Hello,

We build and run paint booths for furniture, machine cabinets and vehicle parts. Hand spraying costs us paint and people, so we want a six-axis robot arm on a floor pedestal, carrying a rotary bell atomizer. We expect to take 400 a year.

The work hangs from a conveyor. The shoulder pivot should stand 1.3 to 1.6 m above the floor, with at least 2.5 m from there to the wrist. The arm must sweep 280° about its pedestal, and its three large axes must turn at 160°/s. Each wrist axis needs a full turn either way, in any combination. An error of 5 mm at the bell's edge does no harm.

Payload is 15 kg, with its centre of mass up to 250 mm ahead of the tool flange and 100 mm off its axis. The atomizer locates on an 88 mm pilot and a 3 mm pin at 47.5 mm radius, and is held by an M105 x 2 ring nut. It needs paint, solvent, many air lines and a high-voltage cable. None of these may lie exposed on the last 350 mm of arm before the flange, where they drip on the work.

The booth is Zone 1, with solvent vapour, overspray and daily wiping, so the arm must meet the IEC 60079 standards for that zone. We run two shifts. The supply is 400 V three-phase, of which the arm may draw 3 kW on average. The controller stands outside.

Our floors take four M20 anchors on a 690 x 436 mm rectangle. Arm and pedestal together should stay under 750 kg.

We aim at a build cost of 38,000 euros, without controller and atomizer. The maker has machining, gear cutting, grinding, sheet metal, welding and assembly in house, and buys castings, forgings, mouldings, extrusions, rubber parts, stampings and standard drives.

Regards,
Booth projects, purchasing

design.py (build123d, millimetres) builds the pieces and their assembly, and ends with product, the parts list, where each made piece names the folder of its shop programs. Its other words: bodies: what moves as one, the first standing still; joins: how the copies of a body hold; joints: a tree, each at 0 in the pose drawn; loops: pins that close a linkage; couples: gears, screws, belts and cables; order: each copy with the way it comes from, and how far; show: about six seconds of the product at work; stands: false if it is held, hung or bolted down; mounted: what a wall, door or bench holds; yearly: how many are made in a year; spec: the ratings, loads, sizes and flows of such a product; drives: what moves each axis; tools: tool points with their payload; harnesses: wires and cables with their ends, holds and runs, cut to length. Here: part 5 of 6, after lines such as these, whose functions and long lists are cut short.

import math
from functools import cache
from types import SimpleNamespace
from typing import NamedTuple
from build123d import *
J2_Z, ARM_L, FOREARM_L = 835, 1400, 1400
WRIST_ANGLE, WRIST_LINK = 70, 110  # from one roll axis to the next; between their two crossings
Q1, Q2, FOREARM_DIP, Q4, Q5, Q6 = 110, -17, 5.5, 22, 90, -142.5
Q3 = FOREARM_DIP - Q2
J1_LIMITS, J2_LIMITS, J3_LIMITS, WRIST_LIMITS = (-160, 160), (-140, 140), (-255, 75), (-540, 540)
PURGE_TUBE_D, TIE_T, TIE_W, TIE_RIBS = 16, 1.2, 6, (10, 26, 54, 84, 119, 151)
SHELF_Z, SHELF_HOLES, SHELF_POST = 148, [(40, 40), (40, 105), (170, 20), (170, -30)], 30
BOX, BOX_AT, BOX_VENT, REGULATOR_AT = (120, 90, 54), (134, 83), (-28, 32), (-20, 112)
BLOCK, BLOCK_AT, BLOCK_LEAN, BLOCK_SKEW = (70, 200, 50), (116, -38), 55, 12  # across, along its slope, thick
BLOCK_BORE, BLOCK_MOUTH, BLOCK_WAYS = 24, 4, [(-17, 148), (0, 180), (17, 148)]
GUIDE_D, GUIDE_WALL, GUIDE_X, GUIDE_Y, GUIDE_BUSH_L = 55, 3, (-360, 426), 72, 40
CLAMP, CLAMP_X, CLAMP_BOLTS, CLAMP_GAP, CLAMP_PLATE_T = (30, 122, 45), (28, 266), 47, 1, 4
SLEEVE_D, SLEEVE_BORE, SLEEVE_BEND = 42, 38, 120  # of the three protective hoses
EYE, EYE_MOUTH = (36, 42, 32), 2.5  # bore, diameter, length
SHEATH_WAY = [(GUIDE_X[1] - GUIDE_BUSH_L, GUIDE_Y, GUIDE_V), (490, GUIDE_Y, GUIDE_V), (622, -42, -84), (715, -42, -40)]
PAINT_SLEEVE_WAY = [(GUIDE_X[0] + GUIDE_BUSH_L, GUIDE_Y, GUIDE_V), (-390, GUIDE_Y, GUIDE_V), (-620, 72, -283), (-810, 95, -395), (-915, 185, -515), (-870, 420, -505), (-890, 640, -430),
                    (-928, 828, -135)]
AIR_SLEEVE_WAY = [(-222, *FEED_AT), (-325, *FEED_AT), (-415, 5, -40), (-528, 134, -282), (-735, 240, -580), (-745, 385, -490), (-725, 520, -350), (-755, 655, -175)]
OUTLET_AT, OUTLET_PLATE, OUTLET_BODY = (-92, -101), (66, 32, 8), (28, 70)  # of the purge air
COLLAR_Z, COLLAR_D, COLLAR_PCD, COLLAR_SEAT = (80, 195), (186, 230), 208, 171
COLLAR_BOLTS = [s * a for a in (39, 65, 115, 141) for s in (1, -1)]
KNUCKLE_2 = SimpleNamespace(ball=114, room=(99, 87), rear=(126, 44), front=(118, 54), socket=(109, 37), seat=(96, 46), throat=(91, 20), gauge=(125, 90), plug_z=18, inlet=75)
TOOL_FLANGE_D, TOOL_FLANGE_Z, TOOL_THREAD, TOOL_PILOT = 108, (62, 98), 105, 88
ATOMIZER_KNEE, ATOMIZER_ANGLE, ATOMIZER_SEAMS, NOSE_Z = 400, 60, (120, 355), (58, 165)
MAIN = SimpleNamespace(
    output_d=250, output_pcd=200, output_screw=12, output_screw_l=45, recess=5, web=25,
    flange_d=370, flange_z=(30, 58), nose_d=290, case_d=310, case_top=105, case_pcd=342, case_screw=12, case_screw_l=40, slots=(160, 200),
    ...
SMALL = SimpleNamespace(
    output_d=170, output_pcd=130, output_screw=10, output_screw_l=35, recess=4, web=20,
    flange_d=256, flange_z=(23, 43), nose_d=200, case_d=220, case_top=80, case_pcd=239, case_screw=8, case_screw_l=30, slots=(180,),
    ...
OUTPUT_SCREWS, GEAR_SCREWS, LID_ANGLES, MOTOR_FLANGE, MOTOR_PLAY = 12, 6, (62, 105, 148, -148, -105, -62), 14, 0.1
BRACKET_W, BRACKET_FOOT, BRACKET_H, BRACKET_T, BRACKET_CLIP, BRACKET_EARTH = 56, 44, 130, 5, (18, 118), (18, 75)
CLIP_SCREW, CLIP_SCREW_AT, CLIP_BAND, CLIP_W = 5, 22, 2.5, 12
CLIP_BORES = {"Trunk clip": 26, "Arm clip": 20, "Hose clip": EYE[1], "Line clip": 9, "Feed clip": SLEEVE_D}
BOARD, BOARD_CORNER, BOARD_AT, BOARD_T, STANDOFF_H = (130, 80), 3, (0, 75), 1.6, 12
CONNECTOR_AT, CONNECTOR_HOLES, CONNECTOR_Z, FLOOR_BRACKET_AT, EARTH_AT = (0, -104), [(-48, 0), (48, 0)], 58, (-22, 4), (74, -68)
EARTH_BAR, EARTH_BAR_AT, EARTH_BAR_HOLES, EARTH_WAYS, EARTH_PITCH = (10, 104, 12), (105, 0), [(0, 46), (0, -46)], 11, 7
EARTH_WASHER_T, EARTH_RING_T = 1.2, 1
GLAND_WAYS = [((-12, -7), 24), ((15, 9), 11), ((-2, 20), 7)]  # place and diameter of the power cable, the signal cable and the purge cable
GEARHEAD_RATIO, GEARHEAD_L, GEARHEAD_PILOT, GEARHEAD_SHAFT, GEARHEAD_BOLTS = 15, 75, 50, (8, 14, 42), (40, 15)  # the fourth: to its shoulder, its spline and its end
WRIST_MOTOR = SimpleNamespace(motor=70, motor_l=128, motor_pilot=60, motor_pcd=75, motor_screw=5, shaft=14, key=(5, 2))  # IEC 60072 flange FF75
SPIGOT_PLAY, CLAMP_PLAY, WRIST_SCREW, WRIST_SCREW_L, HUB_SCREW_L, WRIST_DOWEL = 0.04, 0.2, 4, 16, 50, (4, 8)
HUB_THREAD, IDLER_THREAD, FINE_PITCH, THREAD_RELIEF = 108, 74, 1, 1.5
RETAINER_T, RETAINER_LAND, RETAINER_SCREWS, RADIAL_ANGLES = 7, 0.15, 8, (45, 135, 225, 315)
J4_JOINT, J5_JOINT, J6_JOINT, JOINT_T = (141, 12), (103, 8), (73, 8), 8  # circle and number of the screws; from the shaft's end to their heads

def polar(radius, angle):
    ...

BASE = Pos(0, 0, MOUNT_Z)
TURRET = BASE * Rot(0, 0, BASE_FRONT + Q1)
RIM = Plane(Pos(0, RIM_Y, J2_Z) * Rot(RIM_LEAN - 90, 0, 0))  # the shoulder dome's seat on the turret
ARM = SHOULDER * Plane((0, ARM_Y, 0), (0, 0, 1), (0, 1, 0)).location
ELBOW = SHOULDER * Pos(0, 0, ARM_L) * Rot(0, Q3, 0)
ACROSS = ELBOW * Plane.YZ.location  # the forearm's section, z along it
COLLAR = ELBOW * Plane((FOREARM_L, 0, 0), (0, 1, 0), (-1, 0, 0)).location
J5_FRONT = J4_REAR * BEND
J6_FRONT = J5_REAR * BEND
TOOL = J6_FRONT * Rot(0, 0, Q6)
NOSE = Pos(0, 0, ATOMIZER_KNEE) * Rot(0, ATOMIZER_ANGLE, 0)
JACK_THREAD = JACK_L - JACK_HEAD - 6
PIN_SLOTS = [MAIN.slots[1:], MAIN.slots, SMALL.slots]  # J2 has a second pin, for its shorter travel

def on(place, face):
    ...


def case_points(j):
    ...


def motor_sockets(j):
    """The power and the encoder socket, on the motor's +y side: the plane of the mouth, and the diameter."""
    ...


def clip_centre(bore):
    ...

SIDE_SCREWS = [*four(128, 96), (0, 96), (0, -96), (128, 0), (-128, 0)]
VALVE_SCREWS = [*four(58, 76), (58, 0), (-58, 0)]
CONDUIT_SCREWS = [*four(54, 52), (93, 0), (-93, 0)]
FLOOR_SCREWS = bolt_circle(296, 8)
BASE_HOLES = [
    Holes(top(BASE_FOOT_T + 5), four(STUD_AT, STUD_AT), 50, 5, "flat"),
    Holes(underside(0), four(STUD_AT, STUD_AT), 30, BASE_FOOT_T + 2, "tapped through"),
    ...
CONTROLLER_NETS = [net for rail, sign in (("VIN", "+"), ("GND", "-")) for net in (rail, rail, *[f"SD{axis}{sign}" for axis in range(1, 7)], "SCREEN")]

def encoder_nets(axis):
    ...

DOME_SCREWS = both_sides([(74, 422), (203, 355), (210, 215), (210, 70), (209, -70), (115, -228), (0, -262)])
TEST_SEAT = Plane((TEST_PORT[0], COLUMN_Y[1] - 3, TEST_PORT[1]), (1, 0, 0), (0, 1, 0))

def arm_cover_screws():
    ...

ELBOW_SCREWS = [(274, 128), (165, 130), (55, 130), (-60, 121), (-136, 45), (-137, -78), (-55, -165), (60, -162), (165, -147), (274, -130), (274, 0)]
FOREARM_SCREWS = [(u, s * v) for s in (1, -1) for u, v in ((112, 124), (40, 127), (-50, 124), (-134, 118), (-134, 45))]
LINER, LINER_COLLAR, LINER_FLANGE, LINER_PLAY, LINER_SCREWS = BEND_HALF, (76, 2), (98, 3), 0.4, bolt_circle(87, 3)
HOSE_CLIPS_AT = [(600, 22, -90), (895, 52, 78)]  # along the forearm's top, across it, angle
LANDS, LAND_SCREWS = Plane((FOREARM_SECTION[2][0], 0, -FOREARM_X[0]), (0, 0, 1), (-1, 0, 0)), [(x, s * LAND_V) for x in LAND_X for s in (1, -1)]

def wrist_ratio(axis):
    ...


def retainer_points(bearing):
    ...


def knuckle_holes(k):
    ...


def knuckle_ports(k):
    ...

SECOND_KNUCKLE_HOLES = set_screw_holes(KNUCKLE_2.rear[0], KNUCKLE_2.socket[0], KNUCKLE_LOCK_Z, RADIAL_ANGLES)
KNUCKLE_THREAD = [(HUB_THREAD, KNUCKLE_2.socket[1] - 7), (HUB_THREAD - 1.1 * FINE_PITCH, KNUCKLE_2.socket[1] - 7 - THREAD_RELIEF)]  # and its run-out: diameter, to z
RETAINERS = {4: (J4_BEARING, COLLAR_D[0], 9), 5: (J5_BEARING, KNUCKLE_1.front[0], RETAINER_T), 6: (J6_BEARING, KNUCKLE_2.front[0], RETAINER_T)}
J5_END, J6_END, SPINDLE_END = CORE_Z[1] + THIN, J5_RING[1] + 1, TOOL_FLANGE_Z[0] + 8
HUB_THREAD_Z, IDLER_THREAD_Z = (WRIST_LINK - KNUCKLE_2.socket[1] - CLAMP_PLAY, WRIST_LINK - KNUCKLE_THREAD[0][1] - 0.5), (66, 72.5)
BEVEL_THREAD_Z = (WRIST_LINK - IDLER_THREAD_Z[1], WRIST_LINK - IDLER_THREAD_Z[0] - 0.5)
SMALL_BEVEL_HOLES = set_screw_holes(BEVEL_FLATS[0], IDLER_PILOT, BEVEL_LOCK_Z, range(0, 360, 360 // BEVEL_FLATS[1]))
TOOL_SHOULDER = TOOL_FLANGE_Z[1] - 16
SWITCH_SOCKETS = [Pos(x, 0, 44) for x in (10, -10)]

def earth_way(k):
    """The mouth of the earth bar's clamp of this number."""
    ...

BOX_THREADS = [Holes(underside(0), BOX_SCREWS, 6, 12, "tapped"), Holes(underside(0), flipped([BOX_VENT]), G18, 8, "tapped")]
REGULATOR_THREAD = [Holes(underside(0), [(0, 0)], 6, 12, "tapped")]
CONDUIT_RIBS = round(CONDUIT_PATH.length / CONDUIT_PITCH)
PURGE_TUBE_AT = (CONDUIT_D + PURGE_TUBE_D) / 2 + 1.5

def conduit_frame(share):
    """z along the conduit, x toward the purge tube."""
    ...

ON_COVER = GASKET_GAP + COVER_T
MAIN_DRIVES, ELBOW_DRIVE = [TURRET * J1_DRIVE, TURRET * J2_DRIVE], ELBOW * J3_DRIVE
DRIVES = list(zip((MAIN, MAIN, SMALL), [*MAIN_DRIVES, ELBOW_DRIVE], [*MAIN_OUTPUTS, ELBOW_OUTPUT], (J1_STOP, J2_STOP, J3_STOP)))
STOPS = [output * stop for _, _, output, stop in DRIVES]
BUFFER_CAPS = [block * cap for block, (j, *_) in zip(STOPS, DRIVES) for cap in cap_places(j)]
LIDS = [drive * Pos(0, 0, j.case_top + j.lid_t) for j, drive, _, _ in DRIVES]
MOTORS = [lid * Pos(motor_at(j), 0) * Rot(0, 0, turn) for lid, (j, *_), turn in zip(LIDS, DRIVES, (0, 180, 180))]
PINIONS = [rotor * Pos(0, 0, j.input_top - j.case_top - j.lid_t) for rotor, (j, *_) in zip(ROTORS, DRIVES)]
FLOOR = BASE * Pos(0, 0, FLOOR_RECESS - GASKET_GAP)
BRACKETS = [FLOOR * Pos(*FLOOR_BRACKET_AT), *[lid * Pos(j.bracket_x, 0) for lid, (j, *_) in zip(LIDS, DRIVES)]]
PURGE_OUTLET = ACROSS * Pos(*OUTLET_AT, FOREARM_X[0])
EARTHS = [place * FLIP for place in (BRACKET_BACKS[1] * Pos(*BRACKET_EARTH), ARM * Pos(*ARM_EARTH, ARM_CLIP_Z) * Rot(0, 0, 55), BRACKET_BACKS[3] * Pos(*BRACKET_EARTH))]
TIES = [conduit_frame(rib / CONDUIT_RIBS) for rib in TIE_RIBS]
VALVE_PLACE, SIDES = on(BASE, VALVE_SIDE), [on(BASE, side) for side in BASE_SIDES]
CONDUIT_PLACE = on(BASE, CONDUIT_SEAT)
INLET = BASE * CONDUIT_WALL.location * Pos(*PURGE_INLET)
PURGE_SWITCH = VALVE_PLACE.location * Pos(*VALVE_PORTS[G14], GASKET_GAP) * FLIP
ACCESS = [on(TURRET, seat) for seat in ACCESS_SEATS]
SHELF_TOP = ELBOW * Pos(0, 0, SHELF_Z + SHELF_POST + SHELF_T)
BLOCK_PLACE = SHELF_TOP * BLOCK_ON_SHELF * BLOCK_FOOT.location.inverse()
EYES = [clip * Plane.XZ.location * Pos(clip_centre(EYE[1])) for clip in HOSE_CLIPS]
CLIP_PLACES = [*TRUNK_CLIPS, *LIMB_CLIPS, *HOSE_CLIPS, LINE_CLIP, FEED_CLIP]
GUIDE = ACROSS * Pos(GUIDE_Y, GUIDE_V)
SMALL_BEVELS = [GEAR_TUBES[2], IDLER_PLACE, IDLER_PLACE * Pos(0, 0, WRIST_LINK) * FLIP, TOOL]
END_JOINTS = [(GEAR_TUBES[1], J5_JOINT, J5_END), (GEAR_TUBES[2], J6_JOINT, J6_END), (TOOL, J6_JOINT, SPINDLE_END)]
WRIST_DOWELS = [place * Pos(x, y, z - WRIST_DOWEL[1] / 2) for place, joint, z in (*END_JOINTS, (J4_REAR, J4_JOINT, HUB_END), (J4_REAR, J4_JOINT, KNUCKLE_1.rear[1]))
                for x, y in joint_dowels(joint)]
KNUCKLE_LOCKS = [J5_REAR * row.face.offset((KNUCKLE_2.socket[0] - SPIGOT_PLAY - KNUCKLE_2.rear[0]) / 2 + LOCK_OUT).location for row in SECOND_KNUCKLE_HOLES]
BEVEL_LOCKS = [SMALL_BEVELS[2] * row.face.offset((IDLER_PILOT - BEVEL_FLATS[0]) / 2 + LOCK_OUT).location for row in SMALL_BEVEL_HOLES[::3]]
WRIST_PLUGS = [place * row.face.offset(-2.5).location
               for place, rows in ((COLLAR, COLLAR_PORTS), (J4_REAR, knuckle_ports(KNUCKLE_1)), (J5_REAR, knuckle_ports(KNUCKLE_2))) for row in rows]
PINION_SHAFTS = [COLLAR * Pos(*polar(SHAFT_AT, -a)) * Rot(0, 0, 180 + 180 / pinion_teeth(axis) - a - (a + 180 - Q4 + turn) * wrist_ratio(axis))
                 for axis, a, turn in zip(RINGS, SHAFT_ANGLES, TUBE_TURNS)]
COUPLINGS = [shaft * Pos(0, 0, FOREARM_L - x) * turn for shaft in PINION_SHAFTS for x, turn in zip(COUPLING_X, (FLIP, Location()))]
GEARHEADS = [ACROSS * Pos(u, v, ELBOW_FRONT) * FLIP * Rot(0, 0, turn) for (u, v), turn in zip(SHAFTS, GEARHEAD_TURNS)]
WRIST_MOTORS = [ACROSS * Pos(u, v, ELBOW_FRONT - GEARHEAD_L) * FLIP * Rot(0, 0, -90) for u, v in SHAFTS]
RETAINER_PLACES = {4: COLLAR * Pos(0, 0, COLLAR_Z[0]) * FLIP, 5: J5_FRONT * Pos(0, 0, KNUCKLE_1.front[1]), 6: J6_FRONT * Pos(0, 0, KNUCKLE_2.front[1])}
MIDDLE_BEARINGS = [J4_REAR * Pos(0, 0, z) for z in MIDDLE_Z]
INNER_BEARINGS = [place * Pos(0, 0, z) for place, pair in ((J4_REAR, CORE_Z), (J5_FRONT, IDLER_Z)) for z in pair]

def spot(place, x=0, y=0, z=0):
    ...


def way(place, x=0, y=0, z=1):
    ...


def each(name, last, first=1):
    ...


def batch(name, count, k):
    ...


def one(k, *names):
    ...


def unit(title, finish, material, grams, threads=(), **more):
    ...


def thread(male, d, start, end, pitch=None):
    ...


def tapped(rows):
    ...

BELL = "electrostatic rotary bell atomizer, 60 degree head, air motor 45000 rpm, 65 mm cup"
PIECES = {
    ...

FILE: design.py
    "Guide bush": unit(f"slit clamping insert of conductive rubber {GUIDE_D - 2 * GUIDE_WALL} x {SLEEVE_D - 1} x {GUIDE_BUSH_L}", "black rubber", "rubber EPDM", 37),
    "Hose sheath": unit(f"black antistatic polyethylene protective hose {SLEEVE_D} x {SLEEVE_BORE}", "black plastic", "LDPE", 100),
    **{name: unit(f"black antistatic polyethylene protective hose {SLEEVE_D} x {SLEEVE_BORE}", "black plastic", "LDPE", 340) for name in ("Paint sleeve", "Air sleeve")},
    "Board standoff": unit("male-female hexagon standoff M3 x 12 + 6, brass", "brass", "brass", 2.4, [thread(True, 3, -6, 0), thread(False, 3, STANDOFF_H, STANDOFF_H - 7.5)]),
    "Shelf post": unit("male-female hexagon standoff M6 x 30 + 9, steel", "zinc steel", "steel", 33, [thread(True, 6, -9, 0), thread(False, 6, SHELF_POST, SHELF_POST - 15)]),
    "Power connector": unit("heavy-duty connector, coupler housing with an insert of 40 poles and leading earth contact, 500 V 16 A", "grey paint", "aluminium", 240),
    "Earth bar": unit(f"earth terminal bar, nickel-plated brass, {EARTH_WAYS} ways to 6 mm2", "nickel", "brass", 95),
    **{name: unit(f"cushioned loop clamp for a bundle of {bore}, steel band {CLIP_W} wide, hole for M{CLIP_SCREW}", "zinc steel", "steel", 4 + bore // 2)
       for name, bore in CLIP_BORES.items() if name not in ("Hose clip", "Feed clip")},
    # These clips and the clamp halves are of bare metal, to earth the plastic that they hold
    **{name: unit(f"plain steel loop clamp for a tube of {CLIP_BORES[name]}, band {CLIP_W} x {CLIP_BAND}, hole for M{CLIP_SCREW}", "zinc steel", "steel", 40)
       for name in ("Hose clip", "Feed clip")},
    "Clamp half": unit(f"aluminium pipe clamp half DIN 3015-1, group 7, for a tube of {GUIDE_D}, bolt centres {2 * CLAMP_BOLTS}", "aluminium", "aluminium", 180),
    "Clamp plate": unit(f"cover plate for a pipe clamp DIN 3015-1, group 7, bolt centres {2 * CLAMP_BOLTS}", "zinc steel", "steel", 110),
    "Speed sensor box": unit("microphone bell speed sensor and five pilot valves, intrinsically safe Ex ia, 24 V 3 W, in a sealed box", "#a5a7a6 paint", "aluminium", 600, tapped(BOX_THREADS)),
    "Air regulator": unit("miniature air regulator 0 to 7 bar, 4 mm push-in ports", "black plastic", "aluminium", 45, tapped(REGULATOR_THREAD)),
    "Atomizer body": unit(BELL, "black plastic", "acetal (POM)", 5200),
    "Atomizer nut": unit(BELL, "black plastic", "acetal (POM)", 100, [thread(False, TOOL_THREAD, TOOL_SHOULDER + 3, TOOL_FLANGE_Z[1], 2)]),
    "Air shroud": unit(BELL, "stainless steel", "aluminium", 1600), "Bell cup": unit(BELL, "stainless steel", "titanium", 100)}
PIECES["Jack screw"]["threads"] = [thread(True, 30, 0, JACK_THREAD)]
PIECES["Base"]["threads"] = tapped([row for row in BASE_HOLES if "tapped" in row.kind])
PIECES["Tool flange"]["threads"] = [thread(True, TOOL_THREAD, TOOL_SHOULDER + 5, TOOL_FLANGE_Z[1], 2)]
PIECES["J5 hub"]["threads"] = [thread(True, HUB_THREAD, HUB_THREAD_Z[0] + THREAD_RELIEF, HUB_THREAD_Z[1], FINE_PITCH)]
PIECES["Second knuckle"]["threads"] = [thread(False, *KNUCKLE_THREAD[0], KNUCKLE_2.socket[1], FINE_PITCH),
                                       *tapped([*knuckle_holes(KNUCKLE_2), *knuckle_ports(KNUCKLE_2), *SECOND_KNUCKLE_HOLES])]
PIECES["Idler"]["threads"] = [thread(True, IDLER_THREAD, IDLER_THREAD_Z[0] + THREAD_RELIEF, IDLER_THREAD_Z[1], FINE_PITCH)]
PIECES["Small bevel"]["threads"] = [thread(False, IDLER_THREAD, *BEVEL_THREAD_Z, FINE_PITCH), *tapped(SMALL_BEVEL_HOLES)]

# ---- What moves as one
MAIN_AXES = [(1, "Main", 1), (2, "Main", 2), (3, "Elbow", 1)]  # axis, size of its drive, which copy of that drive


def pin_copies(axis, size, k):
    last = k + len(PIN_SLOTS[axis - 1]) - 1
    return each(f"{size} stop pin", last, k), each(f"{size} pin screw", 2 * last, 2 * k - 1)


def with_case(axis, size, k):
    j, (pins, pin_screws) = DRIVES[axis - 1][0], pin_copies(axis, size, k)
    return [*one(k, *[f"{size} {name}" for name in ("reducer case", "case O ring", "gear case", "tube seal", "motor")]), *one(axis, "Grease nipple", "Grease plug"),
            *batch(f"{size} case screw", len(case_points(j)), k), *batch(f"{size} gear case screw", len(LID_ANGLES), k), *batch(f"{size} motor screw", 4, k),
            f"Cable bracket-{axis + 1}", *batch("Bracket screw", 2, axis + 1), *pins, *pin_screws]


def with_output(axis, size, k):
    return [*one(k, *[f"{size} {name}" for name in ("reducer output", "output O ring", "cable tube", "tube O ring", "stop block", "buffer")]),
            *batch(f"{size} output screw", OUTPUT_SCREWS, k), *batch(f"{size} stop screw", 2, k), *batch(f"{size} buffer cap", 2, k), *batch("Buffer screw", 2, axis)]


def joint_copies(k):
    return [*batch("Wrist dowel", 2, k), *batch("Flange screw", J6_JOINT[1], k)]


ATOMIZER_COPIES = one(1, "Atomizer body", "Atomizer nut", "Air shroud")
BONDING, BEND_HALVES, BEND_RINGS = ("Bonding washer", "Earth screw"), ("Long bend half", "Bend half"), ("Bend seal", "Guide ring")
BODIES = {
    "frame": ["Base-1"],
    "turret": [*one(1, "Turret", "Shoulder gasket", "Shoulder dome", "Test point", "Lifting eye", "Arm clip", *BONDING), *with_case(*MAIN_AXES[0]), *with_case(*MAIN_AXES[1]),
               *each("Shoulder dome screw", len(DOME_SCREWS)), *each("Access gasket", 2), *each("Access plate", 2), *each("Access plate screw", 8),
               "Trunk clip-2", *each("Clip screw", 3, 2)],
    "lower arm": [*one(1, "Lower arm", "Arm cord", "Arm cover"), *with_output(*MAIN_AXES[1]), *with_output(*MAIN_AXES[2]),
                  *each("Arm cover screw", len(arm_cover_screws())), *each("Arm clip", 4, 2), *each("Clip screw", 6, 4), *one(2, *BONDING)],

    "forearm": [*one(1, "Elbow housing", "Elbow gasket", "Elbow dome", "Shelf", "Speed sensor box", "Air regulator", "Tube block", "Guide plate", "Guide tube",
                     "Forearm tube", "Rear flange", "Front flange", "Box vent", "Feed clip", "Hose sheath", "Paint sleeve", "Air sleeve", "Purge outlet", "Hose liner", "Wrist collar",
                     "Liner sleeve", "J4 bearing outer", "J4 retainer", "J4 seal"), *each("Wrist plug", 2), *each("Pinion seal", 3), *each("Keeper O ring", 3),
                *each("Guide bush", 2), *each("Forearm dowel", 2), *each("Land screw", len(LAND_SCREWS)), *each("Outlet screw", 4), *each("Bearing keeper", 3),
                *with_case(*MAIN_AXES[2]), "Arm clip-5", *each("Clip screw", len(CLIP_PLACES), 7), *each("Elbow dome screw", len(ELBOW_SCREWS)), *each("Shelf post", 4),
                *each("Shelf screw", 7), *each("Block screw", 2), *each("Hose clip", len(EYES)), *each("Hose eye", len(EYES)), "Line clip-1", *each("Guide plate screw", 4),
                *each("Clamp half", 4), *each("Clamp plate", 2), *each("Clamp screw", 4), *each("Gusset", 2), *each("Forearm screw", len(FOREARM_SCREWS)), *each("Gearhead case", 3),
                *each("Gearhead screw", 12), *each("Wrist motor", 3), *each("Wrist motor screw", 12), *each("Pinion bearing outer", 3), *each("Needle bearing", 3),
                *one(3, *BONDING), *each("Liner screw", len(LINER_SCREWS)), *each("Collar dowel", 2), *each("Collar screw", len(COLLAR_BOLTS)), *batch("Retainer screw", RETAINER_SCREWS, 1)],
    "first knuckle": [*one(1, "First knuckle", "J4 hub", "J4 gear tube", "J4 bearing inner", "J5 bearing outer", "J5 retainer", "J5 seal", *BEND_HALVES), *each("Wrist plug", 4, 3),
                      *each("Middle bearing outer", 2), *each("Hub screw", J4_JOINT[1]), *each("Wrist dowel", 10, 7), *batch("Retainer screw", RETAINER_SCREWS, 2)],
    "second knuckle": [*one(1, "Second knuckle", "J5 hub", "Seal sleeve", "J5 bearing inner", "J6 bearing outer", "J6 retainer", "J6 seal"), *one(2, "Large shim", *BEND_HALVES),
                       *each("Wrist plug", 6, 5), *each("Core bearing outer", 4, 3), *each("Knuckle set screw", 4), *batch("Retainer screw", RETAINER_SCREWS, 3)],
    "flange": [*one(1, "Tool flange", "J6 spindle", "J6 bearing inner"), *one(4, "Small shim", *BEND_RINGS), *joint_copies(3), *ATOMIZER_COPIES],
    "bell": ["Bell cup-1"],
    "J5 tube": [*one(1, "J5 gear tube", "Large shim"), *each("Middle bearing inner", 2), *each("Middle spacer", 2), *each("Core bearing outer", 2), *joint_copies(1)],
    "J6 tube": [*one(1, "J6 gear tube", "Small shim", "Long spacer", *BEND_RINGS), "Guide ring-5", *each("Core bearing inner", 2), *joint_copies(2)],
    "J5 ring": ["J5 ring gear-1"], "J6 ring": one(1, "J6 ring gear", "Liner seal"),
    "idler": [*one(1, "Idler", "Small bevel", "Short spacer"), *each("Bevel set screw", 4), *each("Small shim", 3, 2), *one(2, *BEND_RINGS), *one(3, *BEND_RINGS), "Guide ring-6",
              *each("Core bearing inner", 4, 3)],
    **{f"J{axis} centre gear": [*one(k, f"{size} centre gear", f"{size} reducer input"), *batch("Centre gear screw", GEAR_SCREWS, axis)] for axis, size, k in MAIN_AXES},
    **{f"J{axis} rotor": [*one(k, f"{size} rotor", f"{size} pinion"), f"Pinion set screw-{axis}"] for axis, size, k in MAIN_AXES},
    **{f"J{k + 3} shaft": [f"J{k + 3} pinion shaft-1", *one(k, "Drive shaft", "Pinion bearing inner", "Gearhead output"), *batch("Shaft coupling", 2, k)] for k in (1, 2, 3)},
    **{f"J{k + 3} rotor": one(k, "Wrist rotor", "Gearhead input") for k in (1, 2, 3)}}

JOINS = [
    # MAG fillet welds on the pedestal, TIG on the forearm and its shafts, laser on the bends
    *[[f"Pedestal leg-{k}", f"{other}-{k}", "weld"] for k in (1, 2, 3, 4) for other in ("Foot plate", "Top pad")],
    *[[f"Pedestal rail-{k + 1}", f"Pedestal leg-{(k + end) % 4 + 1}", "weld"] for k in range(8) for end in (0, 3)],
    *[["Forearm tube-1", other, "weld"] for other in ("Rear flange-1", "Front flange-1", *each("Gusset", 2))],
    *[[gusset, "Rear flange-1", "weld"] for gusset in each("Gusset", 2)],
    *[[coupling, f"Drive shaft-{k}", "weld"] for k in (1, 2, 3) for coupling in batch("Shaft coupling", 2, k)], *[[*one(k, *BEND_HALVES), "weld"] for k in (1, 2)],
    ["Conduit-1", "Conduit gland-1", "press"], ["Conduit clamp-1", "Conduit-1", "clamp"], ["Liner seal-1", "J6 ring gear-1", "press"],
    *[[bush, "Guide tube-1", "press"] for bush in each("Guide bush", 2)], ["Hose sheath-1", "Guide bush-2", "press"],
    ["Paint sleeve-1", "Guide bush-1", "press"], ["Air sleeve-1", "Feed clip-1", "clamp"], *[[f"Hose eye-{k}", f"Hose clip-{k}", "clamp"] for k in (1, 2)],
    *[[*one(k, f"{size} tube seal", f"{size} gear case"), "press"] for _, size, k in MAIN_AXES],
    *[[f"J{axis} seal-1", f"J{axis} retainer-1", "press"] for axis in RETAINERS],
    *[[*pair, "press"] for k in (1, 2, 3)
      for pair in ((f"Needle bearing-{k}", "Wrist collar-1"), one(k, "Pinion seal", "Bearing keeper"), (f"Shaft coupling-{2 * k}", f"J{k + 3} pinion shaft-1"))],
    *[["Guide tube-1", half, "clamp"] for half in each("Clamp half", 4, 3)], *[[tie, "Conduit-1", "tie"] for tie in each("Double tie", len(TIES))],
    *[[dowel, "Front flange-1", "press"] for dowel in each("Collar dowel", 2)],
    *[[dowel, "Elbow housing-1", "press"] for dowel in each("Forearm dowel", 2)],
    *[[dowel, f"{shaft}-1", "press"] for k, shaft in enumerate(("J5 gear tube", "J6 gear tube", "J6 spindle", "J4 hub", "J4 hub"), 1) for dowel in batch("Wrist dowel", 2, k)]]


def hinge(name, carrier, moves, place, sense=1, limits=None, drawn=0):
    return {"name": name, "type": "hinge", "on": carrier, "moves": moves, "at": spot(place), "axis": way(place, z=sense), **({"range": [q - drawn for q in limits]} if limits else {})}


JOINTS = [
    hinge("J1", "frame", "turret", MAIN_DRIVES[0], 1, J1_LIMITS, Q1), hinge("J2", "turret", "lower arm", MAIN_DRIVES[1], 1, J2_LIMITS, Q2),
    hinge("J3", "lower arm", "forearm", ELBOW_DRIVE, 1, J3_LIMITS, Q3), hinge("J4", "forearm", "first knuckle", COLLAR * Pos(0, 0, COLLAR_Z[0]), -1, WRIST_LIMITS, Q4),
    hinge("J5", "first knuckle", "second knuckle", J5_FRONT, 1, WRIST_LIMITS, -Q5), hinge("J6", "second knuckle", "flange", J6_FRONT, 1, WRIST_LIMITS, Q6),
    hinge("bell", "flange", "bell", TOOL * NOSE * Pos(0, 0, NOSE_Z[1] - 40)),
    hinge("J5 ring", "forearm", "J5 ring", COLLAR * Pos(0, 0, J5_END), -1), hinge("J5 tube", "first knuckle", "J5 tube", MIDDLE_BEARINGS[0], -1),
    hinge("J6 ring", "forearm", "J6 ring", COLLAR * Pos(0, 0, J6_END), -1), hinge("J6 tube", "J5 tube", "J6 tube", INNER_BEARINGS[0], -1, WRIST_LIMITS, Q6),
    hinge("idler", "second knuckle", "idler", INNER_BEARINGS[2], 1, WRIST_LIMITS, Q6),
    *[hinge(f"J{k + 1} centre gear", link, f"J{k + 1} centre gear", LIDS[k]) for k, link in enumerate(("turret", "turret", "forearm"))],
    *[hinge(f"J{k + 1} rotor", link, f"J{k + 1} rotor", MOTORS[k]) for k, link in enumerate(("turret", "turret", "forearm"))],
    *[hinge(f"J{k + 4} {part}", "forearm", f"J{k + 4} {part}", GEARHEADS[k], -1) for k in range(3) for part in ("shaft", "rotor")]]

# The wrist is coupled: J5's tube turns by J4 + J5, and J6's by J4 + J5 + J6. Each runs in bearings in the tube round it. Its ring gear is
# screwed and dowelled to it, but meshes with a pinion of the forearm: so here it is a body on the forearm, which a dowel ties to its tube
LOOPS = [{"between": [f"{axis} ring", f"{axis} tube"], "at": spot(dowel, z=0.75 * WRIST_DOWEL[1]), "axis": way(dowel)} for axis, dowel in zip(("J5", "J6"), WRIST_DOWELS[::2])]
COUPLES = [
    *[{"follows": f"J{axis} centre gear", "drive": f"J{axis}", "ratio": sense * DRIVES[axis - 1][0].ratio, "unit": True,
       "between": one(k, f"{size} reducer input", f"{size} reducer {'output' if axis == 2 else 'case'}")} for (axis, size, k), sense in zip(MAIN_AXES, (-1, 1, -1))],
    *[{"follows": f"J{axis} rotor", "drive": f"J{axis} centre gear", "ratio": -j.teeth / j.pinion_teeth, "between": one(k, f"{size} pinion", f"{size} centre gear")}
      for (axis, size, k), (j, *_) in zip(MAIN_AXES, DRIVES)],
    {"follows": "J5 tube", "drive": "J5", "ratio": 1, "between": one(1, "J5 gear tube", "J5 hub")},
    {"follows": "idler", "drive": "J6", "ratio": 1, "between": one(1, "Small bevel", "J6 spindle")},
    {"follows": "J6 tube", "drive": "idler", "ratio": 1, "between": one(1, "J6 gear tube", "Idler")},
    *[{"follows": f"J{axis} shaft", "drive": joint, "ratio": -wrist_ratio(axis), "between": one(1, f"J{axis} pinion shaft", gear)}
      for axis, joint, gear in ((4, "J4", "J4 gear tube"), (5, "J5 ring", "J5 ring gear"), (6, "J6 ring", "J6 ring gear"))],
    *[{"follows": f"J{k + 3} rotor", "drive": f"J{k + 3} shaft", "ratio": GEARHEAD_RATIO, "unit": True, "between": one(k, "Gearhead input", "Gearhead output")} for k in (1, 2, 3)]]


# ---- Order of assembly
def put(names, place, sense=1, travel=60):
    """A step in which the copies come along the z of that place."""
    return {"put": [names] if isinstance(names, str) else names, "from": way(place.location if isinstance(place, Plane) else place, z=sense), "travel": travel}


def group(name, first, *steps):
    return {"group": name, "steps": [{"put": [first] if isinstance(first, str) else first}, *steps]}


def closing(face, seal, cover, screws, sense=1, travel=60):
    return [put(seal, face, sense, travel), put(cover, face, sense, travel), put(screws, face, sense, 25)]


def bearing(name, k=1):
    return one(k, f"{name} outer", f"{name} inner")


def through_dome(axis, names, lift, shift=0):
    """J1's parts are brought in level through the dome's opening, and lowered; the others come straight along their axis."""
    if axis > 1:
        return put(names, DRIVES[axis - 1][1], 1, 420)
    return {"put": names, "path": [way(TURRET, z=lift), *[way(TURRET, shift, 0, 0)] * bool(shift), way(TURRET, 0, 520, 0)]}


def motor_steps(axis, size, k):
    return [group(f"J{axis} motor", one(k, f"{size} motor", f"{size} rotor"), put(f"{size} pinion-{k}", MOTORS[axis - 1], -1),
                  put(f"Pinion set screw-{axis}", PINIONS[axis - 1] * Rot(90, 0, 0))),
            through_dome(axis, [f"@J{axis} motor"], 110, -25), through_dome(axis, batch(f"{size} motor screw", 4, k), 310),
            through_dome(axis, [f"Cable bracket-{axis + 1}"], 110), through_dome(axis, batch("Bracket screw", 2, axis + 1), 160)]


def reducer_steps(axis, size, k):
    """The reducer goes into its link from outside, the gear case from inside. The O-rings are stretched on, not pushed"""
    (j, drive, *_), (pins, pin_screws) = DRIVES[axis - 1], pin_copies(axis, size, k)
    part = lambda name: f"{size} {name}-{k}"
    return [group(f"J{axis} cable tube", part("cable tube"), put(part("tube O ring"), drive, 1, 160)),
            group(f"J{axis} reducer", [part("reducer case"), part("reducer output"), part("reducer input")],
                  put(part("case O ring"), drive), put(part("output O ring"), drive, -1), put(pins, drive, -1), put(pin_screws, drive), put(part("centre gear"), drive),
                  put(batch("Centre gear screw", GEAR_SCREWS, axis), drive), put(f"@J{axis} cable tube", drive, -1, 180)),
            put(f"@J{axis} reducer", drive, -1, 180), put(batch(f"{size} case screw", len(case_points(j)), k), drive, -1, 80),
            group(f"J{axis} gear case", part("gear case"), put(part("tube seal"), drive, -1), put(one(axis, "Grease nipple", "Grease plug"), drive)),
            through_dome(axis, [f"@J{axis} gear case"], 110, -25), through_dome(axis, batch(f"{size} gear case screw", len(LID_ANGLES), k), 210)]


def stop_steps(axis, size, k):
    block, caps = STOPS[axis - 1], zip(batch(f"{size} buffer cap", 2, k), BUFFER_CAPS[2 * axis - 2:])
    return [group(f"J{axis} buffer", f"{size} buffer-{k}", *[put(cap, place, 1, 15) for cap, place in caps]),
            group(f"J{axis} stop", f"{size} stop block-{k}", put(f"@J{axis} buffer", block), put(batch("Buffer screw", 2, axis), block, -1)),
            put(f"@J{axis} stop", block), put(batch(f"{size} stop screw", 2, k), block)]


def stacked(place, travel, *layers):
    return [put(names, place, 1, travel) for names in layers]


def end_dowels(k):
    """They are pressed into the bare shaft, which stands on its bevel in a soft nest."""
    return put(batch("Wrist dowel", 2, k), END_JOINTS[k - 1][0])


def flange_steps(k, flange):
    return stacked(END_JOINTS[k - 1][0], 60, flange, batch("Flange screw", J6_JOINT[1], k))


def retainer_steps(axis, *drops):
    """The screws that a knuckle overhangs are brought in from the side; the axis is turned to bring each under the driver. A drop is its
    height, and the move outward above it as a share of the circle's radius."""
    place, screws = RETAINER_PLACES[axis], batch("Retainer screw", RETAINER_SCREWS, axis - 3)
    return [{"put": [screw], "path": [move for lift, out in drops for move in (way(place, z=lift), way(place, out * x, out * y, 0))]}
            for screw, (x, y) in zip(screws, retainer_points(RETAINERS[axis][0]))]


def bend_rings(k):
    """A small bevel gets its X-ring and guide ring."""
    return [put(ring, SMALL_BEVELS[k - 1], -1, 15) for ring in one(k, *BEND_RINGS)]


def shaft_steps(k):
    """A shaft goes in from the front before its gearhead, whose spline is then entered in plain sight."""
    shaft, couplings = PINION_SHAFTS[k - 1], zip(batch("Shaft coupling", 2, k), COUPLINGS[2 * k - 2:])
    return [group(f"J{k + 3} drive shaft", f"Drive shaft-{k}", *[put(coupling, place, -1) for coupling, place in couplings]),
            group(f"J{k + 3} keeper", f"Bearing keeper-{k}", put(one(k, "Pinion seal", "Keeper O ring"), shaft, -1, 15)),
            group(f"J{k + 3} shaft", f"J{k + 3} pinion shaft-1", *stacked(shaft, 60, f"@J{k + 3} keeper", bearing("Pinion bearing", k), f"@J{k + 3} drive shaft")),
            put(f"@J{k + 3} shaft", ACROSS, 1, 1100)]


UP = Location()
WRIST_STEPS = [
    *[group(f"J{axis} retainer", f"J{axis} retainer-1", put(f"J{axis} seal-1", place)) for axis, place in RETAINER_PLACES.items()],
    *[group(f"bend {k}", f"Long bend half-{k}", put(f"Bend half-{k}", place)) for k, place in enumerate((J5_FRONT, J6_FRONT), 1)],
    group("J5 tube", "J5 gear tube-1", end_dowels(1), put(bearing("Core bearing", 1), COLLAR, -1), *stacked(COLLAR, 120, "Large shim-1", "Long spacer-1", bearing("Core bearing", 2))),
    group("J6 tube", "J6 gear tube-1", end_dowels(2), put("Guide ring-5", COLLAR, -1, 35), *bend_rings(1), put("Small shim-1", COLLAR, 1, 140)),
    group("gear tubes", "J4 hub-1", put(bearing("Middle bearing", 1), COLLAR, -1), put(batch("Wrist dowel", 2, 5), COLLAR, -1),
          *stacked(COLLAR, 80, "Middle spacer-1", bearing("Middle bearing", 2), "@J4 retainer", bearing("J4 bearing"), batch("Wrist dowel", 2, 4), "J4 gear tube-1"),
          put("@J5 tube", COLLAR, -1, 120), put("Middle spacer-2", COLLAR, 1, 80), *flange_steps(1, "J5 ring gear-1"),
          put("@J6 tube", COLLAR, -1, 150), *flange_steps(2, "J6 ring gear-1"), put("Liner seal-1", COLLAR),
          put("@bend 1", COLLAR, -1), put("First knuckle-1", COLLAR, -1, 130), put(each("Hub screw", J4_JOINT[1]), COLLAR, 1, 150)),
    group("idler", "Idler-1", *bend_rings(2), put(["Guide ring-6", "Small shim-2"], J5_FRONT)),
    group("small bevel", "Small bevel-1", *bend_rings(3)),
    group("J5 cartridge", "J5 hub-1", put(bearing("Core bearing", 3), J5_FRONT, -1), put("@idler", J5_FRONT, -1),
          *stacked(J5_FRONT, 60, "Short spacer-1", bearing("Core bearing", 4), "Small shim-3", "@small bevel"),
          *[put(f"Bevel set screw-{k}", place, 1, 25) for k, place in enumerate(BEVEL_LOCKS, 1)],
          *stacked(J5_FRONT, 90, "Large shim-2", bearing("J5 bearing"), "Seal sleeve-1", "@J5 retainer", "@bend 2", "Second knuckle-1"),
          *[put(f"Knuckle set screw-{k}", place, 1, 15) for k, place in enumerate(KNUCKLE_LOCKS, 1)]),
    group("J6 cartridge", "J6 spindle-1", end_dowels(3), *bend_rings(4), *stacked(J6_FRONT, 60, "Small shim-4", bearing("J6 bearing"))),
    group("wrist", "Wrist collar-1", put(each("Needle bearing", 3), COLLAR, 1, 90), put("@gear tubes", COLLAR, -1, 130),
          *retainer_steps(4, (15, 2)), put("@J5 cartridge", J5_FRONT, 1, 90), *retainer_steps(5, (9, 0.02), (3.02, 2)),
          *stacked(J6_FRONT, 60, "@J6 cartridge", "@J6 retainer", batch("Retainer screw", RETAINER_SCREWS, 3)), *flange_steps(3, "Tool flange-1"),
          *[put(f"Wrist plug-{k}", place, 1, 15) for k, place in enumerate(WRIST_PLUGS, 1)])]
CLIPS = list(zip([*each("Trunk clip", 2), *each("Arm clip", 5), *each("Hose clip", 2), "Line clip-1", "Feed clip-1"], CLIP_PLACES, each("Clip screw", len(CLIP_PLACES))))
CLIP_STEPS, SHELF_CLIP_STEPS = [[step for clip, place, screw in clips for step in stacked(place, 15, clip, screw)] for clips in (CLIPS[:-2], CLIPS[-2:])]
ORDER = [
    {"put": each("Foot plate", 4)}, put(each("Pedestal leg", 4), UP), put(each("Pedestal rail", 4), UP, 1, 560), put(each("Pedestal rail", 8, 5), UP, 1, 120),
    put(each("Top pad", 4), UP), put(each("Anchor stud", 4), UP), put(each("Anchor washer", 4), UP), put(each("Anchor nut", 4), UP),
    group("base", "Base-1", put(each("Jack nut", 4), UP, 1, 300), put(each("Jack screw", 4), UP, 1, 300), put("Purge inlet-1", INLET),
          *stop_steps(*MAIN_AXES[0])),
    put("@base", UP), put(each("Holding bolt", 4), UP, 1, 300),
    group("turret", "Turret-1", put("Lifting eye-1", UP), put("Test point-1", on(TURRET, TEST_SEAT)),
          *[step for steps in (reducer_steps, motor_steps) for axis in MAIN_AXES[:2] for step in steps(*axis)]),
    put("@turret", UP, 1, 90), put(batch("Main output screw", OUTPUT_SCREWS, 1), UP, -1, 330),
    group("floor plate", "Floor plate-1", put([*each("Board standoff", 4), "Power connector-1", "Earth bar-1", "Cable bracket-1", "Floor gasket-1"], UP),
          put([*each("Connector screw", 2), *each("Earth bar screw", 2), *each("Bracket screw", 2), "Junction board-1"], UP, 1, 150),
          put([*each("Board screw", 4), "Earth stud-1"], UP), put("Earth lock washer-1", UP), put("Earth nut-1", UP)),
    put("@floor plate", UP, -1, 200), put(each("Floor plate screw", len(FLOOR_SCREWS)), UP, -1),
    group("lower arm", "Lower arm-1", *stop_steps(*MAIN_AXES[1]), *stop_steps(*MAIN_AXES[2])),
    put("@lower arm", ARM, -1, 90), put(batch("Main output screw", OUTPUT_SCREWS, 2), ARM, -1, 160),
    group("elbow", "Elbow housing-1", *reducer_steps(*MAIN_AXES[2]), *motor_steps(*MAIN_AXES[2]), put(each("Forearm dowel", 2), ACROSS), put(each("Shelf post", 4), ELBOW)),
    put("@elbow", ARM, 1, 160), put(each("Elbow output screw", OUTPUT_SCREWS), ARM, -1, 240),
    group("forearm", "Forearm tube-1", put("Rear flange-1", ACROSS, -1), put("Front flange-1", ACROSS), put(each("Gusset", 2), ARM, -1),
          put([*each("Collar dowel", 2), "Hose liner-1"], ACROSS), *stacked(ACROSS, 190, "Liner sleeve-1", each("Liner screw", len(LINER_SCREWS))),
          *[step for k in (1, 2, 3) for step in shaft_steps(k)],
          *[put(one(k, "Gearhead case", "Gearhead output", "Gearhead input"), ACROSS, -1, 140) for k in (2, 1, 3)], put(each("Gearhead screw", 12), ACROSS, -1, 100),
          *[put(one(k, "Wrist motor", "Wrist rotor"), ACROSS, -1, 170) for k in (1, 2, 3)], put(each("Wrist motor screw", 12), ACROSS, -1, 150)),
    {"put": ["@forearm"], "path": [way(ACROSS, z=100), way(ACROSS, -8, 0, 0), way(ACROSS, z=120)]},
    put(each("Forearm screw", len(FOREARM_SCREWS)), ACROSS), put(each("Land screw", len(LAND_SCREWS)), on(ACROSS, LANDS), 1, 15),
    *WRIST_STEPS, put("@wrist", ACROSS, 1, 180),
    *[{"put": [f"Collar screw-{k}"], "path": [way(COLLAR, z=-50), way(COLLAR, *polar(150, angle), 0)]} for k, angle in enumerate(COLLAR_BOLTS, 1)],
    *[put(copy, place, 1, 15) for k, place in enumerate(EARTHS, 1) for copy in one(k, *BONDING)],
    *CLIP_STEPS, *[put(f"Hose eye-{k}", eye) for k, eye in enumerate(EYES, 1)], *stacked(ACROSS, 80, "Purge outlet-1", each("Outlet screw", 4)),
    group("conduit plate", "Conduit plate-1", put(["Conduit gland-1", *each("Air coupling", 3)], CONDUIT_PLACE), put(["Gland nut-1", *each("Fitting nut", 3)], CONDUIT_PLACE, -1)),
    *closing(CONDUIT_PLACE, "Conduit gasket-1", "@conduit plate", each("Conduit plate screw", len(CONDUIT_SCREWS))),
    group("conduit", "Conduit-1", put("Conduit clamp-1", CONDUIT_PLACE, -1)), put("@conduit", CONDUIT_PLACE),
    group("valve cover", "Valve cover-1", put("Relief valve-1", VALVE_PLACE), put(one(1, "Purge switch", "Valve nut"), VALVE_PLACE, -1), put("Fitting nut-4", VALVE_PLACE)),
    *closing(VALVE_PLACE, "Valve gasket-1", "@valve cover", each("Valve cover screw", len(VALVE_SCREWS))),
    *[step for k, side in enumerate(SIDES, 1) for step in closing(side, f"Side gasket-{k}", f"Side cover-{k}", batch("Side cover screw", len(SIDE_SCREWS), k))],
    *[step for k, seat in enumerate(ACCESS, 1) for step in closing(seat, f"Access gasket-{k}", f"Access plate-{k}", batch("Access plate screw", 4, k))],
    put("Shoulder gasket-1", ARM, 1, 420), put("Shoulder dome-1", ARM, 1, 420), put(each("Shoulder dome screw", len(DOME_SCREWS)), on(TURRET, RIM), 1, 25),
    *closing(ARM, "Arm cord-1", "Arm cover-1", each("Arm cover screw", len(arm_cover_screws())), -1),
    *closing(ARM, "Elbow gasket-1", "Elbow dome-1", each("Elbow dome screw", len(ELBOW_SCREWS)), 1, 120),
    group("shelf", "Shelf-1", put(one(1, "Speed sensor box", "Air regulator"), ELBOW), put([*each("Shelf screw", 7, 5), "Box vent-1"], ELBOW, -1),
          *SHELF_CLIP_STEPS, put("Tube block-1", ELBOW), put(each("Block screw", 2), ELBOW, -1)),
    put("@shelf", ELBOW), put(each("Shelf screw", 4), ELBOW, 1, 80),
    put("Guide plate-1", ELBOW, -1), put([*each("Guide plate screw", 4), *each("Clamp half", 2)], ELBOW, -1), put("Guide tube-1", ELBOW, -1),
    put(each("Clamp half", 4, 3), ELBOW, -1), put(each("Clamp plate", 2), ELBOW, -1), put(each("Clamp screw", 4), ELBOW, -1, 100),
    put("Guide bush-1", GUIDE, -1), put(one(1, "Paint sleeve", "Air sleeve"), GUIDE, -1), *stacked(GUIDE, 45, "Guide bush-2", "Hose sheath-1"),
    put([*ATOMIZER_COPIES, "Bell cup-1"], TOOL),  # its captive ring nut is then screwed on
    {"put": each("Double tie", len(TIES)), "in_place": "tied"}]


# ---- Cables and hoses
def end(copy, by, place, sense=1, **more):
    """An end that comes out along the z of that place."""
    return {"on": copy, "by": by, "at": spot(place), "out": way(place, z=sense), "row": way(place, 0, 1, 0) if "exit" in more else way(place, 1, 0, 0), **more}


def open_end(body, place, at, back):
    return {"by": "open", "body": body, "at": spot(place, *at), "out": way(place, *Vector(*back).normalized())}


def breakout(place, at, along):
    return {"at": spot(place, *at), "along": way(place, *Vector(*along).normalized())}


def led(place, *points):
    return [spot(place, *point) for point in points]


def hose(kind, d, start, finish):
    return {"kind": kind, "d": d, "from": start, "to": finish}


def run(cover, *via):
    return {"via": list(via), "cover": cover}


def along_conduit(offset, first=0, last=CONDUIT_RIBS, side=0):
    return [spot(conduit_frame(rib / CONDUIT_RIBS), offset, side) for rib in range(first + 8, last - 4, 8)]


def past_conduit(offset, side=0):
    return open_end("frame", conduit_frame(1), (offset, side, 40), (0, 0, -1))


def lane(points, offset):
    """A way that keeps beside these points, and does not wind round them; it sets out so far along the elbow's y."""
    points, across, beside = [Vector(*point) for point in points], Vector(*way(ELBOW, 0, 1, 0)), []
    for before, at, after in zip(points[:1] + points, points, points[1:] + points[-1:]):
        along = (after - before).normalized()
        across = (across - along * across.dot(along)).normalized()
        beside.append(spot(Pos(at + across * offset[0] + along.cross(across) * offset[1])))
    return beside


def in_sleeve(corners, step=60):
    """Points on the middle line of a protective hose, and one past its far end."""
    path = FilletPolyline(*corners, radius=SLEEVE_BEND).wire()
    count = round(path.length / step)
    return led(ELBOW, *[path @ (k / count) for k in range(count + 1)], path @ 1 + (path % 1) * 20)


def from_wall(corners, offset=(0, 0)):
    """The open end beyond a black sleeve, and the way from there to the elbow."""
    far, *points = lane(in_sleeve(corners), (offset[0], -offset[1]))[::-1]
    return open_end("forearm", UP, far, Vector(*points[0]) - Vector(*far)), points[1:]


CLIP_HOLDS = {clip: {"by": clip, **breakout(place * Plane.XZ.location, clip_centre(CLIP_BORES[clip[:-2]]), (0, 0, -1))} for clip, place, _ in CLIPS}
SERVOS = list(zip(range(1, 7), [*each("Main motor", 2), "Elbow motor-1", *each("Wrist motor", 3)], [MAIN, MAIN, SMALL, *[WRIST_MOTOR] * 3], MOTORS + WRIST_MOTORS,
                  (4, 4, 1.5, 0.75, 0.75, 0.75), (14, 14, 6, 2.5, 2.5, 2.5)))  # axis, motor, its size and place, mm2, amps
J3_EXIT = {"exit": way(MOTORS[2], 1, 0, 0)}
ATOMIZER_PORTS = TOOL * Pos(0, 0, TOOL_FLANGE_Z[1] - 6)
BOX_GLANDS = [SHELF_TOP * Pos(*BOX_AT) * Pos(0, 8, 22) * Rot(0, turn, 0) * Pos(0, 0, BOX[0] / 2 + 20) for turn in (90, -90)]
REGULATOR_PORTS = [SHELF_TOP * Pos(*REGULATOR_AT, z) * Rot(90, 0, 0) * Pos(0, 0, 20) for z in (18, 52)]
ELBOW_LEADS = [(185, (55, 145, -25), 185, (30, 165, -10)), (225, (75, 175, 60), 180, (56, 160, 49)),
               (230, (85, 212, 20), 205, (56, 205, 8)), (230, (85, 170, -35), 210, (56, 165, -29))]  # length and crest, for motor and encoder
PURGE_CORES = [("PRESSURE+", "brown"), ("FLOW+", "white"), ("PRESSURE-", "blue"), ("FLOW-", "black")]
MOTOR_PINS = {"U": 1, "V": 2, "PE": 3, "BRAKE": 4, "0V": 5, "W": 6}  # six-pole M23 and M17 servo sockets: the third place is the leading earth contact
BONDS = {"bond 1": 2.5, "bond 2": 1.5, "bond 3": 1.5}  # mm2 to turret, lower arm and elbow


def on_earth_bar(first, last):
    return end("Earth bar-1", "ferrule", FLOOR * Pos(*EARTH_BAR_AT) * earth_way((first + last) / 2), pitch=EARTH_PITCH)


def earth_wire(start, finish, mm2):
    return ["PE", start, finish, f"{mm2} mm2 flex 600 V green-yellow"]


# The controller stands outside the booth, with a breaker or fuse for each rail; its stop button cuts the servo supply and drops the brakes.
# Purge air enters the base, and can leave only through turret, lower arm and elbow, at the outlet. The first three rails come on when its flow
# switch has proved five changes of air, and go off with a loss of pressure. The connector's leading earth contact feeds the earth bar, where
# each motor, the base, the turret, the lower arm and the elbow have a clamp of their own.
#   400 V AC, three phases   a servo amplifier an axis; 14, 14, 6 and 3 x 2.5 A (peaks 3 times that)     power cable, connector, U V W to each motor
#   24 V DC, 4.2 A           a brake output an axis; 1.4, 1.4, 0.6 and 3 x 0.25 A                        power cable, connector, two wires to each motor
#   5 V DC, 0.7 A            encoder supply, set to 5 V at the board's 1.5 A fuse; a pair an axis        signal cable, board J8, J1 to J6, a screened cable to each encoder
#   3.4 V, 36 uA             two 3.6 V cells keep the turn counters, and are changed one at a time       in the same cables, behind 1 k; all screens are earthed at the board
#   24 V DC, 2 x 10 mA       pressure and flow inputs, each through a safety barrier                     blue cables of their own, to the pressure switch and on to the outlet
#   24 V DC, 6 x 20 mA       bell speed microphone and five pilot valves, through safety barriers        grey cable on the upper sleeve; seven air lines go on to the atomizer
#   24 V AC, 1.5 A           the atomizer's high-voltage cascade, from its own generator                 cascade cable beside the paint hoses
ARM_HARNESS = {
    "name": "Arm", "after": "Clip screw-9",

    "ends": {"power": end("Power connector-1", "heavy-duty 40", FLOOR * Pos(*CONNECTOR_AT, CONNECTOR_Z) * Rot(-90, 0, 0) * Pos(0, 0, 15), amps=16),
             "bar feed": on_earth_bar(2, 2), "bar": on_earth_bar(3, EARTH_WAYS),
             **{f"bond {k}": {"on": f"Earth screw-{k}", "by": f"ring M{CLIP_SCREW}", "at": spot(place, z=EARTH_WASHER_T), "out": way(place, 0, -1, 0), "row": way(place)}
                for k, place in enumerate(EARTHS, 1)},
             "switch": end("Purge switch-1", "M8 4", PURGE_SWITCH * SWITCH_SOCKETS[0], keyed="male"), "outlet": end("Purge outlet-1", "M8 4", PURGE_OUTLET * Pos(0, 0, -OUTLET_BODY[1]), -1),
             **{f"board {axis}": {"board": "Junction board-1", "ref": f"J{axis}", "keyed": "axis number on a marker sleeve"} for axis, *_ in SERVOS},
             **{f"{kind} {axis}": end(motor, f"M{d} {8 if d == 12 else 6}", place * mouth.location, keyed="axis number on a marker sleeve", **(J3_EXIT if axis == 3 else {}))
                for axis, motor, j, place, *_ in SERVOS for kind, (mouth, d) in zip(("motor", "encoder"), motor_sockets(j))}},
    "holds": {clip: CLIP_HOLDS[clip] for clip in (*each("Trunk clip", 2), *each("Arm clip", 5))},
    # Through the three joints the wires lie loose and greased, so that each twists by itself; the clips are closed with the joint at mid travel.
    # They lie 450, 325 and 365 along the axes of J1, J2 and J3: 355, 430 and 450 degrees a metre each way, where the 4 mm cables bear 500.
    "runs": [["power", 80, "Trunk clip-1"], ["power", 135, *led(BASE, (15, -5, 65), (55, -20, 35)), "bar feed"], ["bar", 180, *led(BASE, (55, 7, 30), (5, 5, 75)), "Trunk clip-1"],
             ["switch", 260, *led(BASE, (90, 15, 110), (40, 0, 75)), "Trunk clip-1"],
             *[[f"board {axis}", length, "Trunk clip-1"] for axis, length in enumerate((115, 110, 115, 125, 120, 125), 1)],
             ["Trunk clip-1", 470, "Trunk clip-2"], ["Arm clip-2", 45, "bond 2"],
             *[[clip, 135, *led(bracket, (5, 12, BRACKET_H + 28), (-14, 18, BRACKET_H)), bond] for clip, bracket, bond in (("Trunk clip-2", BRACKETS[1], "bond 1"), ("Arm clip-5", BRACKETS[3], "bond 3"))],
             run("ties", "Trunk clip-2", 405, *led(TURRET, (-25, 30, 670), (0, 110, 740), (30, 125, 810)), "Arm clip-1"),
             ["Arm clip-1", 730, *led(ARM, (0, 0, 250), (0, 0, 80), (30, 0, 37), (90, 0, 28)), "Arm clip-2"], run("ties", "Arm clip-2", 355, "Arm clip-3", 365, "Arm clip-4"),
             ["Arm clip-4", 765, *led(ARM, (ARM_L - 100, 0, 32), (ARM_L - 30, 0, 45), (ARM_L, 0, 93), (ARM_L, 0, 340)), "Arm clip-5"],
             run("braid", "Trunk clip-2", 365, *led(TURRET, (-25, 40, 650), (-5, 170, 675), (35, 205, 685)), "motor 1"),
             ["Trunk clip-2", 430, *led(TURRET, (-35, 40, 690), (-25, 160, 715), (25, 200, 722)), "encoder 1"],
             run("braid", "Trunk clip-2", 255, *led(TURRET, (-45, 30, 635), (-75, 115, 625)), "motor 2"),
             ["Trunk clip-2", 320, *led(TURRET, (-45, 40, 655), (-50, 150, 640)), "encoder 2"],
             ["Arm clip-5", 500, *led(ELBOW, (45, 150, 5), (70, 20, 0), (130, -40, -20)), "outlet"],
             *[step for axis, (power_l, power_way, signal_l, signal_way) in enumerate(ELBOW_LEADS, 3) for step in (
                 run("braid", "Arm clip-5", power_l, *led(ELBOW, power_way), f"motor {axis}"), ["Arm clip-5", signal_l, *led(ELBOW, signal_way), f"encoder {axis}"])]],
    "wires": [*[[net + str(axis) * (net != "0V"), f"power.{5 * axis - 5 + k}", f"motor {axis}.{MOTOR_PINS[net]}", f"{size} mm2 flex 600 V {colour}", current]
                for axis, *_, mm2, amps in SERVOS for k, (net, size, colour, current) in enumerate((
                    ("U", mm2, "brown", amps), ("V", mm2, "black", amps), ("W", mm2, "grey", amps), ("BRAKE", 0.5, "red", amps / 10), ("0V", 0.5, "blue", amps / 10)), 1)],
              earth_wire("power.PE", "bar feed.1", 4),
              *[earth_wire(f"bar.{axis}", f"motor {axis}.{MOTOR_PINS['PE']}", mm2) for axis, *_, mm2, _ in SERVOS],
              *[earth_wire(f"bar.{k}", f"{ring}.1", mm2) for k, (ring, mm2) in enumerate(BONDS.items(), len(SERVOS) + 1)]],
    "cables": [*[{"kind": "3x2x0.14 twisted pair screened robot cable", "d": 4, "from": f"board {axis}", "to": f"encoder {axis}",
                  "cores": [[net, str(pin), str(pin), colour, 0.11 * (pin < 3)]
                            for pin, (net, colour) in enumerate(zip(encoder_nets(axis), ("brown", "white", "green", "yellow", "pink", "grey", "black")), 1)]} for axis, *_ in SERVOS],
               {"kind": "2x0.14 blue screened robot cable", "d": 4, "from": "switch", "to": "outlet",
                "cores": [[net, str(pin), str(pin), colour, 0.01] for pin, (net, colour) in enumerate(PURGE_CORES, 1) if "FLOW" in net]}]}
BASE_EARTH = {
    "name": "Base earth", "after": "@floor plate", "runs": [["bar", 38, "stud"]], "wires": [earth_wire("bar.1", "stud.1", 4)],
    "ends": {"bar": on_earth_bar(1, 1), "stud": {"on": "Earth stud-1", "by": "ring M6", "at": spot(FLOOR, *EARTH_AT, EARTH_WASHER_T), "out": [0, 1, 0], "row": [0, 0, 1]}}}
GLAND_HOLDS = [{"gland": {"by": "Conduit gland-1", **breakout(CONDUIT_PLACE.location, (*at, ON_COVER), (0, 0, 1))}} for at, _ in GLAND_WAYS]
POWER_CABLE = {
    "name": "Power cable", "after": "@conduit", "holds": GLAND_HOLDS[0],
    "ends": {"hood": end("Power connector-1", "heavy-duty 40", FLOOR * Pos(*CONNECTOR_AT, CONNECTOR_Z) * Rot(90, 0, 0) * Pos(0, 0, 15), amps=16, fitted_in_place=True),
             "controller": past_conduit(12)},
    "runs": [["hood", 86, "gland", 2385, *along_conduit(12), "controller"]],
    "cables": [{"kind": "motor and brake cable, 600 V", "d": GLAND_WAYS[0][1], "from": "hood", "to": "controller"}]}
SIGNAL_CABLE = {
    "name": "Signal cable", "after": "@conduit", "holds": GLAND_HOLDS[1],
    "ends": {"board": {"board": "Junction board-1", "ref": "J8", "fitted_in_place": True}, "controller": past_conduit(-18)},
    "runs": [["board", 530, *led(BASE, (10, 85, 150), (75, -10, 170), (50, -150, 115)), "gland", 2420, *along_conduit(-18), "controller"]],
    "cables": [{"kind": "9x2x0.25 grey screened cable, twisted pairs", "d": GLAND_WAYS[1][1], "from": "board", "to": "controller",
                "cores": [[net, str(pin), str(pin), "white" if pin < 10 else "black", 0.35 * (net in ("VIN", "GND"))] for pin, net in enumerate(CONTROLLER_NETS, 1)]}]}
PURGE_CABLE = {
    "name": "Purge cable", "after": "@conduit", "holds": GLAND_HOLDS[2],
    "ends": {"switch": end("Purge switch-1", "M8 4", PURGE_SWITCH * SWITCH_SOCKETS[1], keyed="female", fitted_in_place=True), "controller": past_conduit(0, 30)},
    "runs": [["switch", 365, *led(BASE, (110, -20, 150), (40, -170, 115)), "gland", 2415, *along_conduit(0, side=30), "controller"]],
    "cables": [{"kind": "2x2x0.5 blue screened cable, twisted pairs", "d": GLAND_WAYS[2][1], "from": "switch", "to": "controller",
                "cores": [[net, str(pin), str(pin), colour, 0.01] for pin, (net, colour) in enumerate(PURGE_CORES, 1)]}]}
TUBE_TIES = {tie: {"by": tie, **breakout(place, (PURGE_TUBE_AT, 0, 0), (0, 0, 1))} for tie, place in zip(each("Double tie", len(TIES)), TIES)}
PURGE_TUBE = {
    "name": "Purge supply", "holds": TUBE_TIES, "ends": {"inlet": end("Purge inlet-1", "fitting", INLET * Pos(0, 0, 36)), "controller": past_conduit(PURGE_TUBE_AT)},
    "runs": [["inlet", *[step for tie, length, first, last in zip([*TUBE_TIES, "controller"], (187, 213, 361, 395, 501, 475, 175), (0, *TIE_RIBS), (*TIE_RIBS, CONDUIT_RIBS))
                         for step in (length, *along_conduit(PURGE_TUBE_AT, first, last), tie)]]],
    "cables": [hose("white PA hose", PURGE_TUBE_D, "inlet", "controller")]}
# No clip grips the air and paint hoses. They lie loose and untied in the two sleeves, the guide tube, the tube block and the two eyes,
# so the wrist's twist spreads over all their length, and the arch over the elbow gives the slack. None is thicker than 6 x 4: the large
# flows have several side by side, 200 l/min each. The atomizer's ports are drawn as one cluster
PAINT_LINES = [*[(f"white PFA hose, {use}", 6) for use in ("paint", "paint return", "injector solvent", "cup solvent", "shroud solvent", "dump")], ("white robot cable, cascade", 4)]
AIR_LINES = {"turbine": [(use, 6) for use in (*["drive"] * 3, "brake", "bearing", "bearing monitor", "body purge")],
             "shaping": [(use, 6) for use in (*["inner shaping", "outer shaping"] * 3, "drying")],
             "pilots": [(use, 3) for use in ("trigger", "dump", "injector rinse", "cup rinse", "shroud rinse", "microphone out", "microphone back")]}
# For each strand: its place across the bundle, the height of its arch over the middle one, its free length
STRANDS = {"turbine": ((-2, -8), 0, 3490), "shaping": ((-2, 8), 20, 3545), "pilots": ((12, 3), -35, 2040)}
PAINT_LANE, PAINT_L = (0, -24), 3475
ARCH = [(72, -46, 332, 1.2), (138, -22, 338, 1), (215, 2, 308, 1), (345, 30, 234, 1), (470, 46, 160, 0.5)]  # x, y, z, share of a strand's height
EYE_WAY = [spot(eye, z=side * math.copysign(0.75 * EYE[2], turn)) for eye, (*_, turn) in zip(EYES, HOSE_CLIPS_AT) for side in (-1, 0, 1)]
CHANNEL_WAY = led(ELBOW, (980, -18, 114), (1040, -32, 76), (1105, -20, 30))
WRIST_WAY = [*led(ELBOW, (1170, 0, 8), (1260, 0, 6), (1350, 0, 6)), spot(J5_FRONT, z=WRIST_LINK / 2), spot(J6_FRONT, z=40)]


def over_elbow(strand):
    (offset, rise, _), (x, y) = STRANDS[strand], BLOCK_WAYS[list(STRANDS).index(strand)]
    return [*led(BLOCK_PLACE, *[(x, y, side * 0.7 * BLOCK[2]) for side in (-1, 0, 1)]), *led(ELBOW, *[(x, y + 1.5 * offset[0], z + offset[1] + share * rise) for x, y, z, share in ARCH]),
            *lane([*EYE_WAY, *CHANNEL_WAY, *WRIST_WAY], offset)]


WALL_WAYS = {"paint": from_wall(PAINT_SLEEVE_WAY), **{strand: from_wall(AIR_SLEEVE_WAY, STRANDS[strand][0]) for strand in ("turbine", "shaping")}}
ARM_WAYS = {"paint": [*in_sleeve(SHEATH_WAY), *lane(WRIST_WAY, PAINT_LANE)], **{strand: over_elbow(strand) for strand in STRANDS}}
HOSE_LENGTHS = {"paint": PAINT_L, **{strand: length for strand, (*_, length) in STRANDS.items()}}
PROCESS_HOSES = {
    "name": "Process hoses", "after": "Hose sheath-1",
    "ends": {"atomizer": end("Atomizer body-1", "fitting", ATOMIZER_PORTS, -1), "pilots": end("Speed sensor box-1", "fitting", BOX_GLANDS[1]),
             **{strand: far for strand, (far, _) in WALL_WAYS.items()}},
    "runs": [*[[strand, HOSE_LENGTHS[strand], *points, *ARM_WAYS[strand], "atomizer"] for strand, (_, points) in WALL_WAYS.items()],
             ["pilots", HOSE_LENGTHS["pilots"], *led(ELBOW, (-15, 66, 205), (-62, 22, 205), (-74, -34, 228)), *ARM_WAYS["pilots"], "atomizer"]],
    "cables": [*[hose(f"white PU hose, {use}", d, strand, "atomizer") for strand, lines in AIR_LINES.items() for use, d in lines],
               *[hose(kind, d, "paint", "atomizer") for kind, d in PAINT_LINES]]}
# The box's air and its cable are tied to the outside of the upper sleeve, clear of the hoses that turn in it
FEED_WAY, FEED_TIES = lane(in_sleeve(AIR_SLEEVE_WAY), (0, SLEEVE_D / 2 + 4.5)), range(3, 25, 7)
SLEEVE_TIES = {f"tie {k}": {"tie": "Air sleeve-1", **breakout(UP, FEED_WAY[k], Vector(*FEED_WAY[k + 1]) - Vector(*FEED_WAY[k - 1]))} for k in FEED_TIES}
TIED_RUN = [word for a, b in zip(FEED_TIES, FEED_TIES[1:]) for word in (round(sum(map(math.dist, FEED_WAY[a:b], FEED_WAY[a + 1:]))) + 3, *FEED_WAY[a + 1:b], f"tie {b}")]
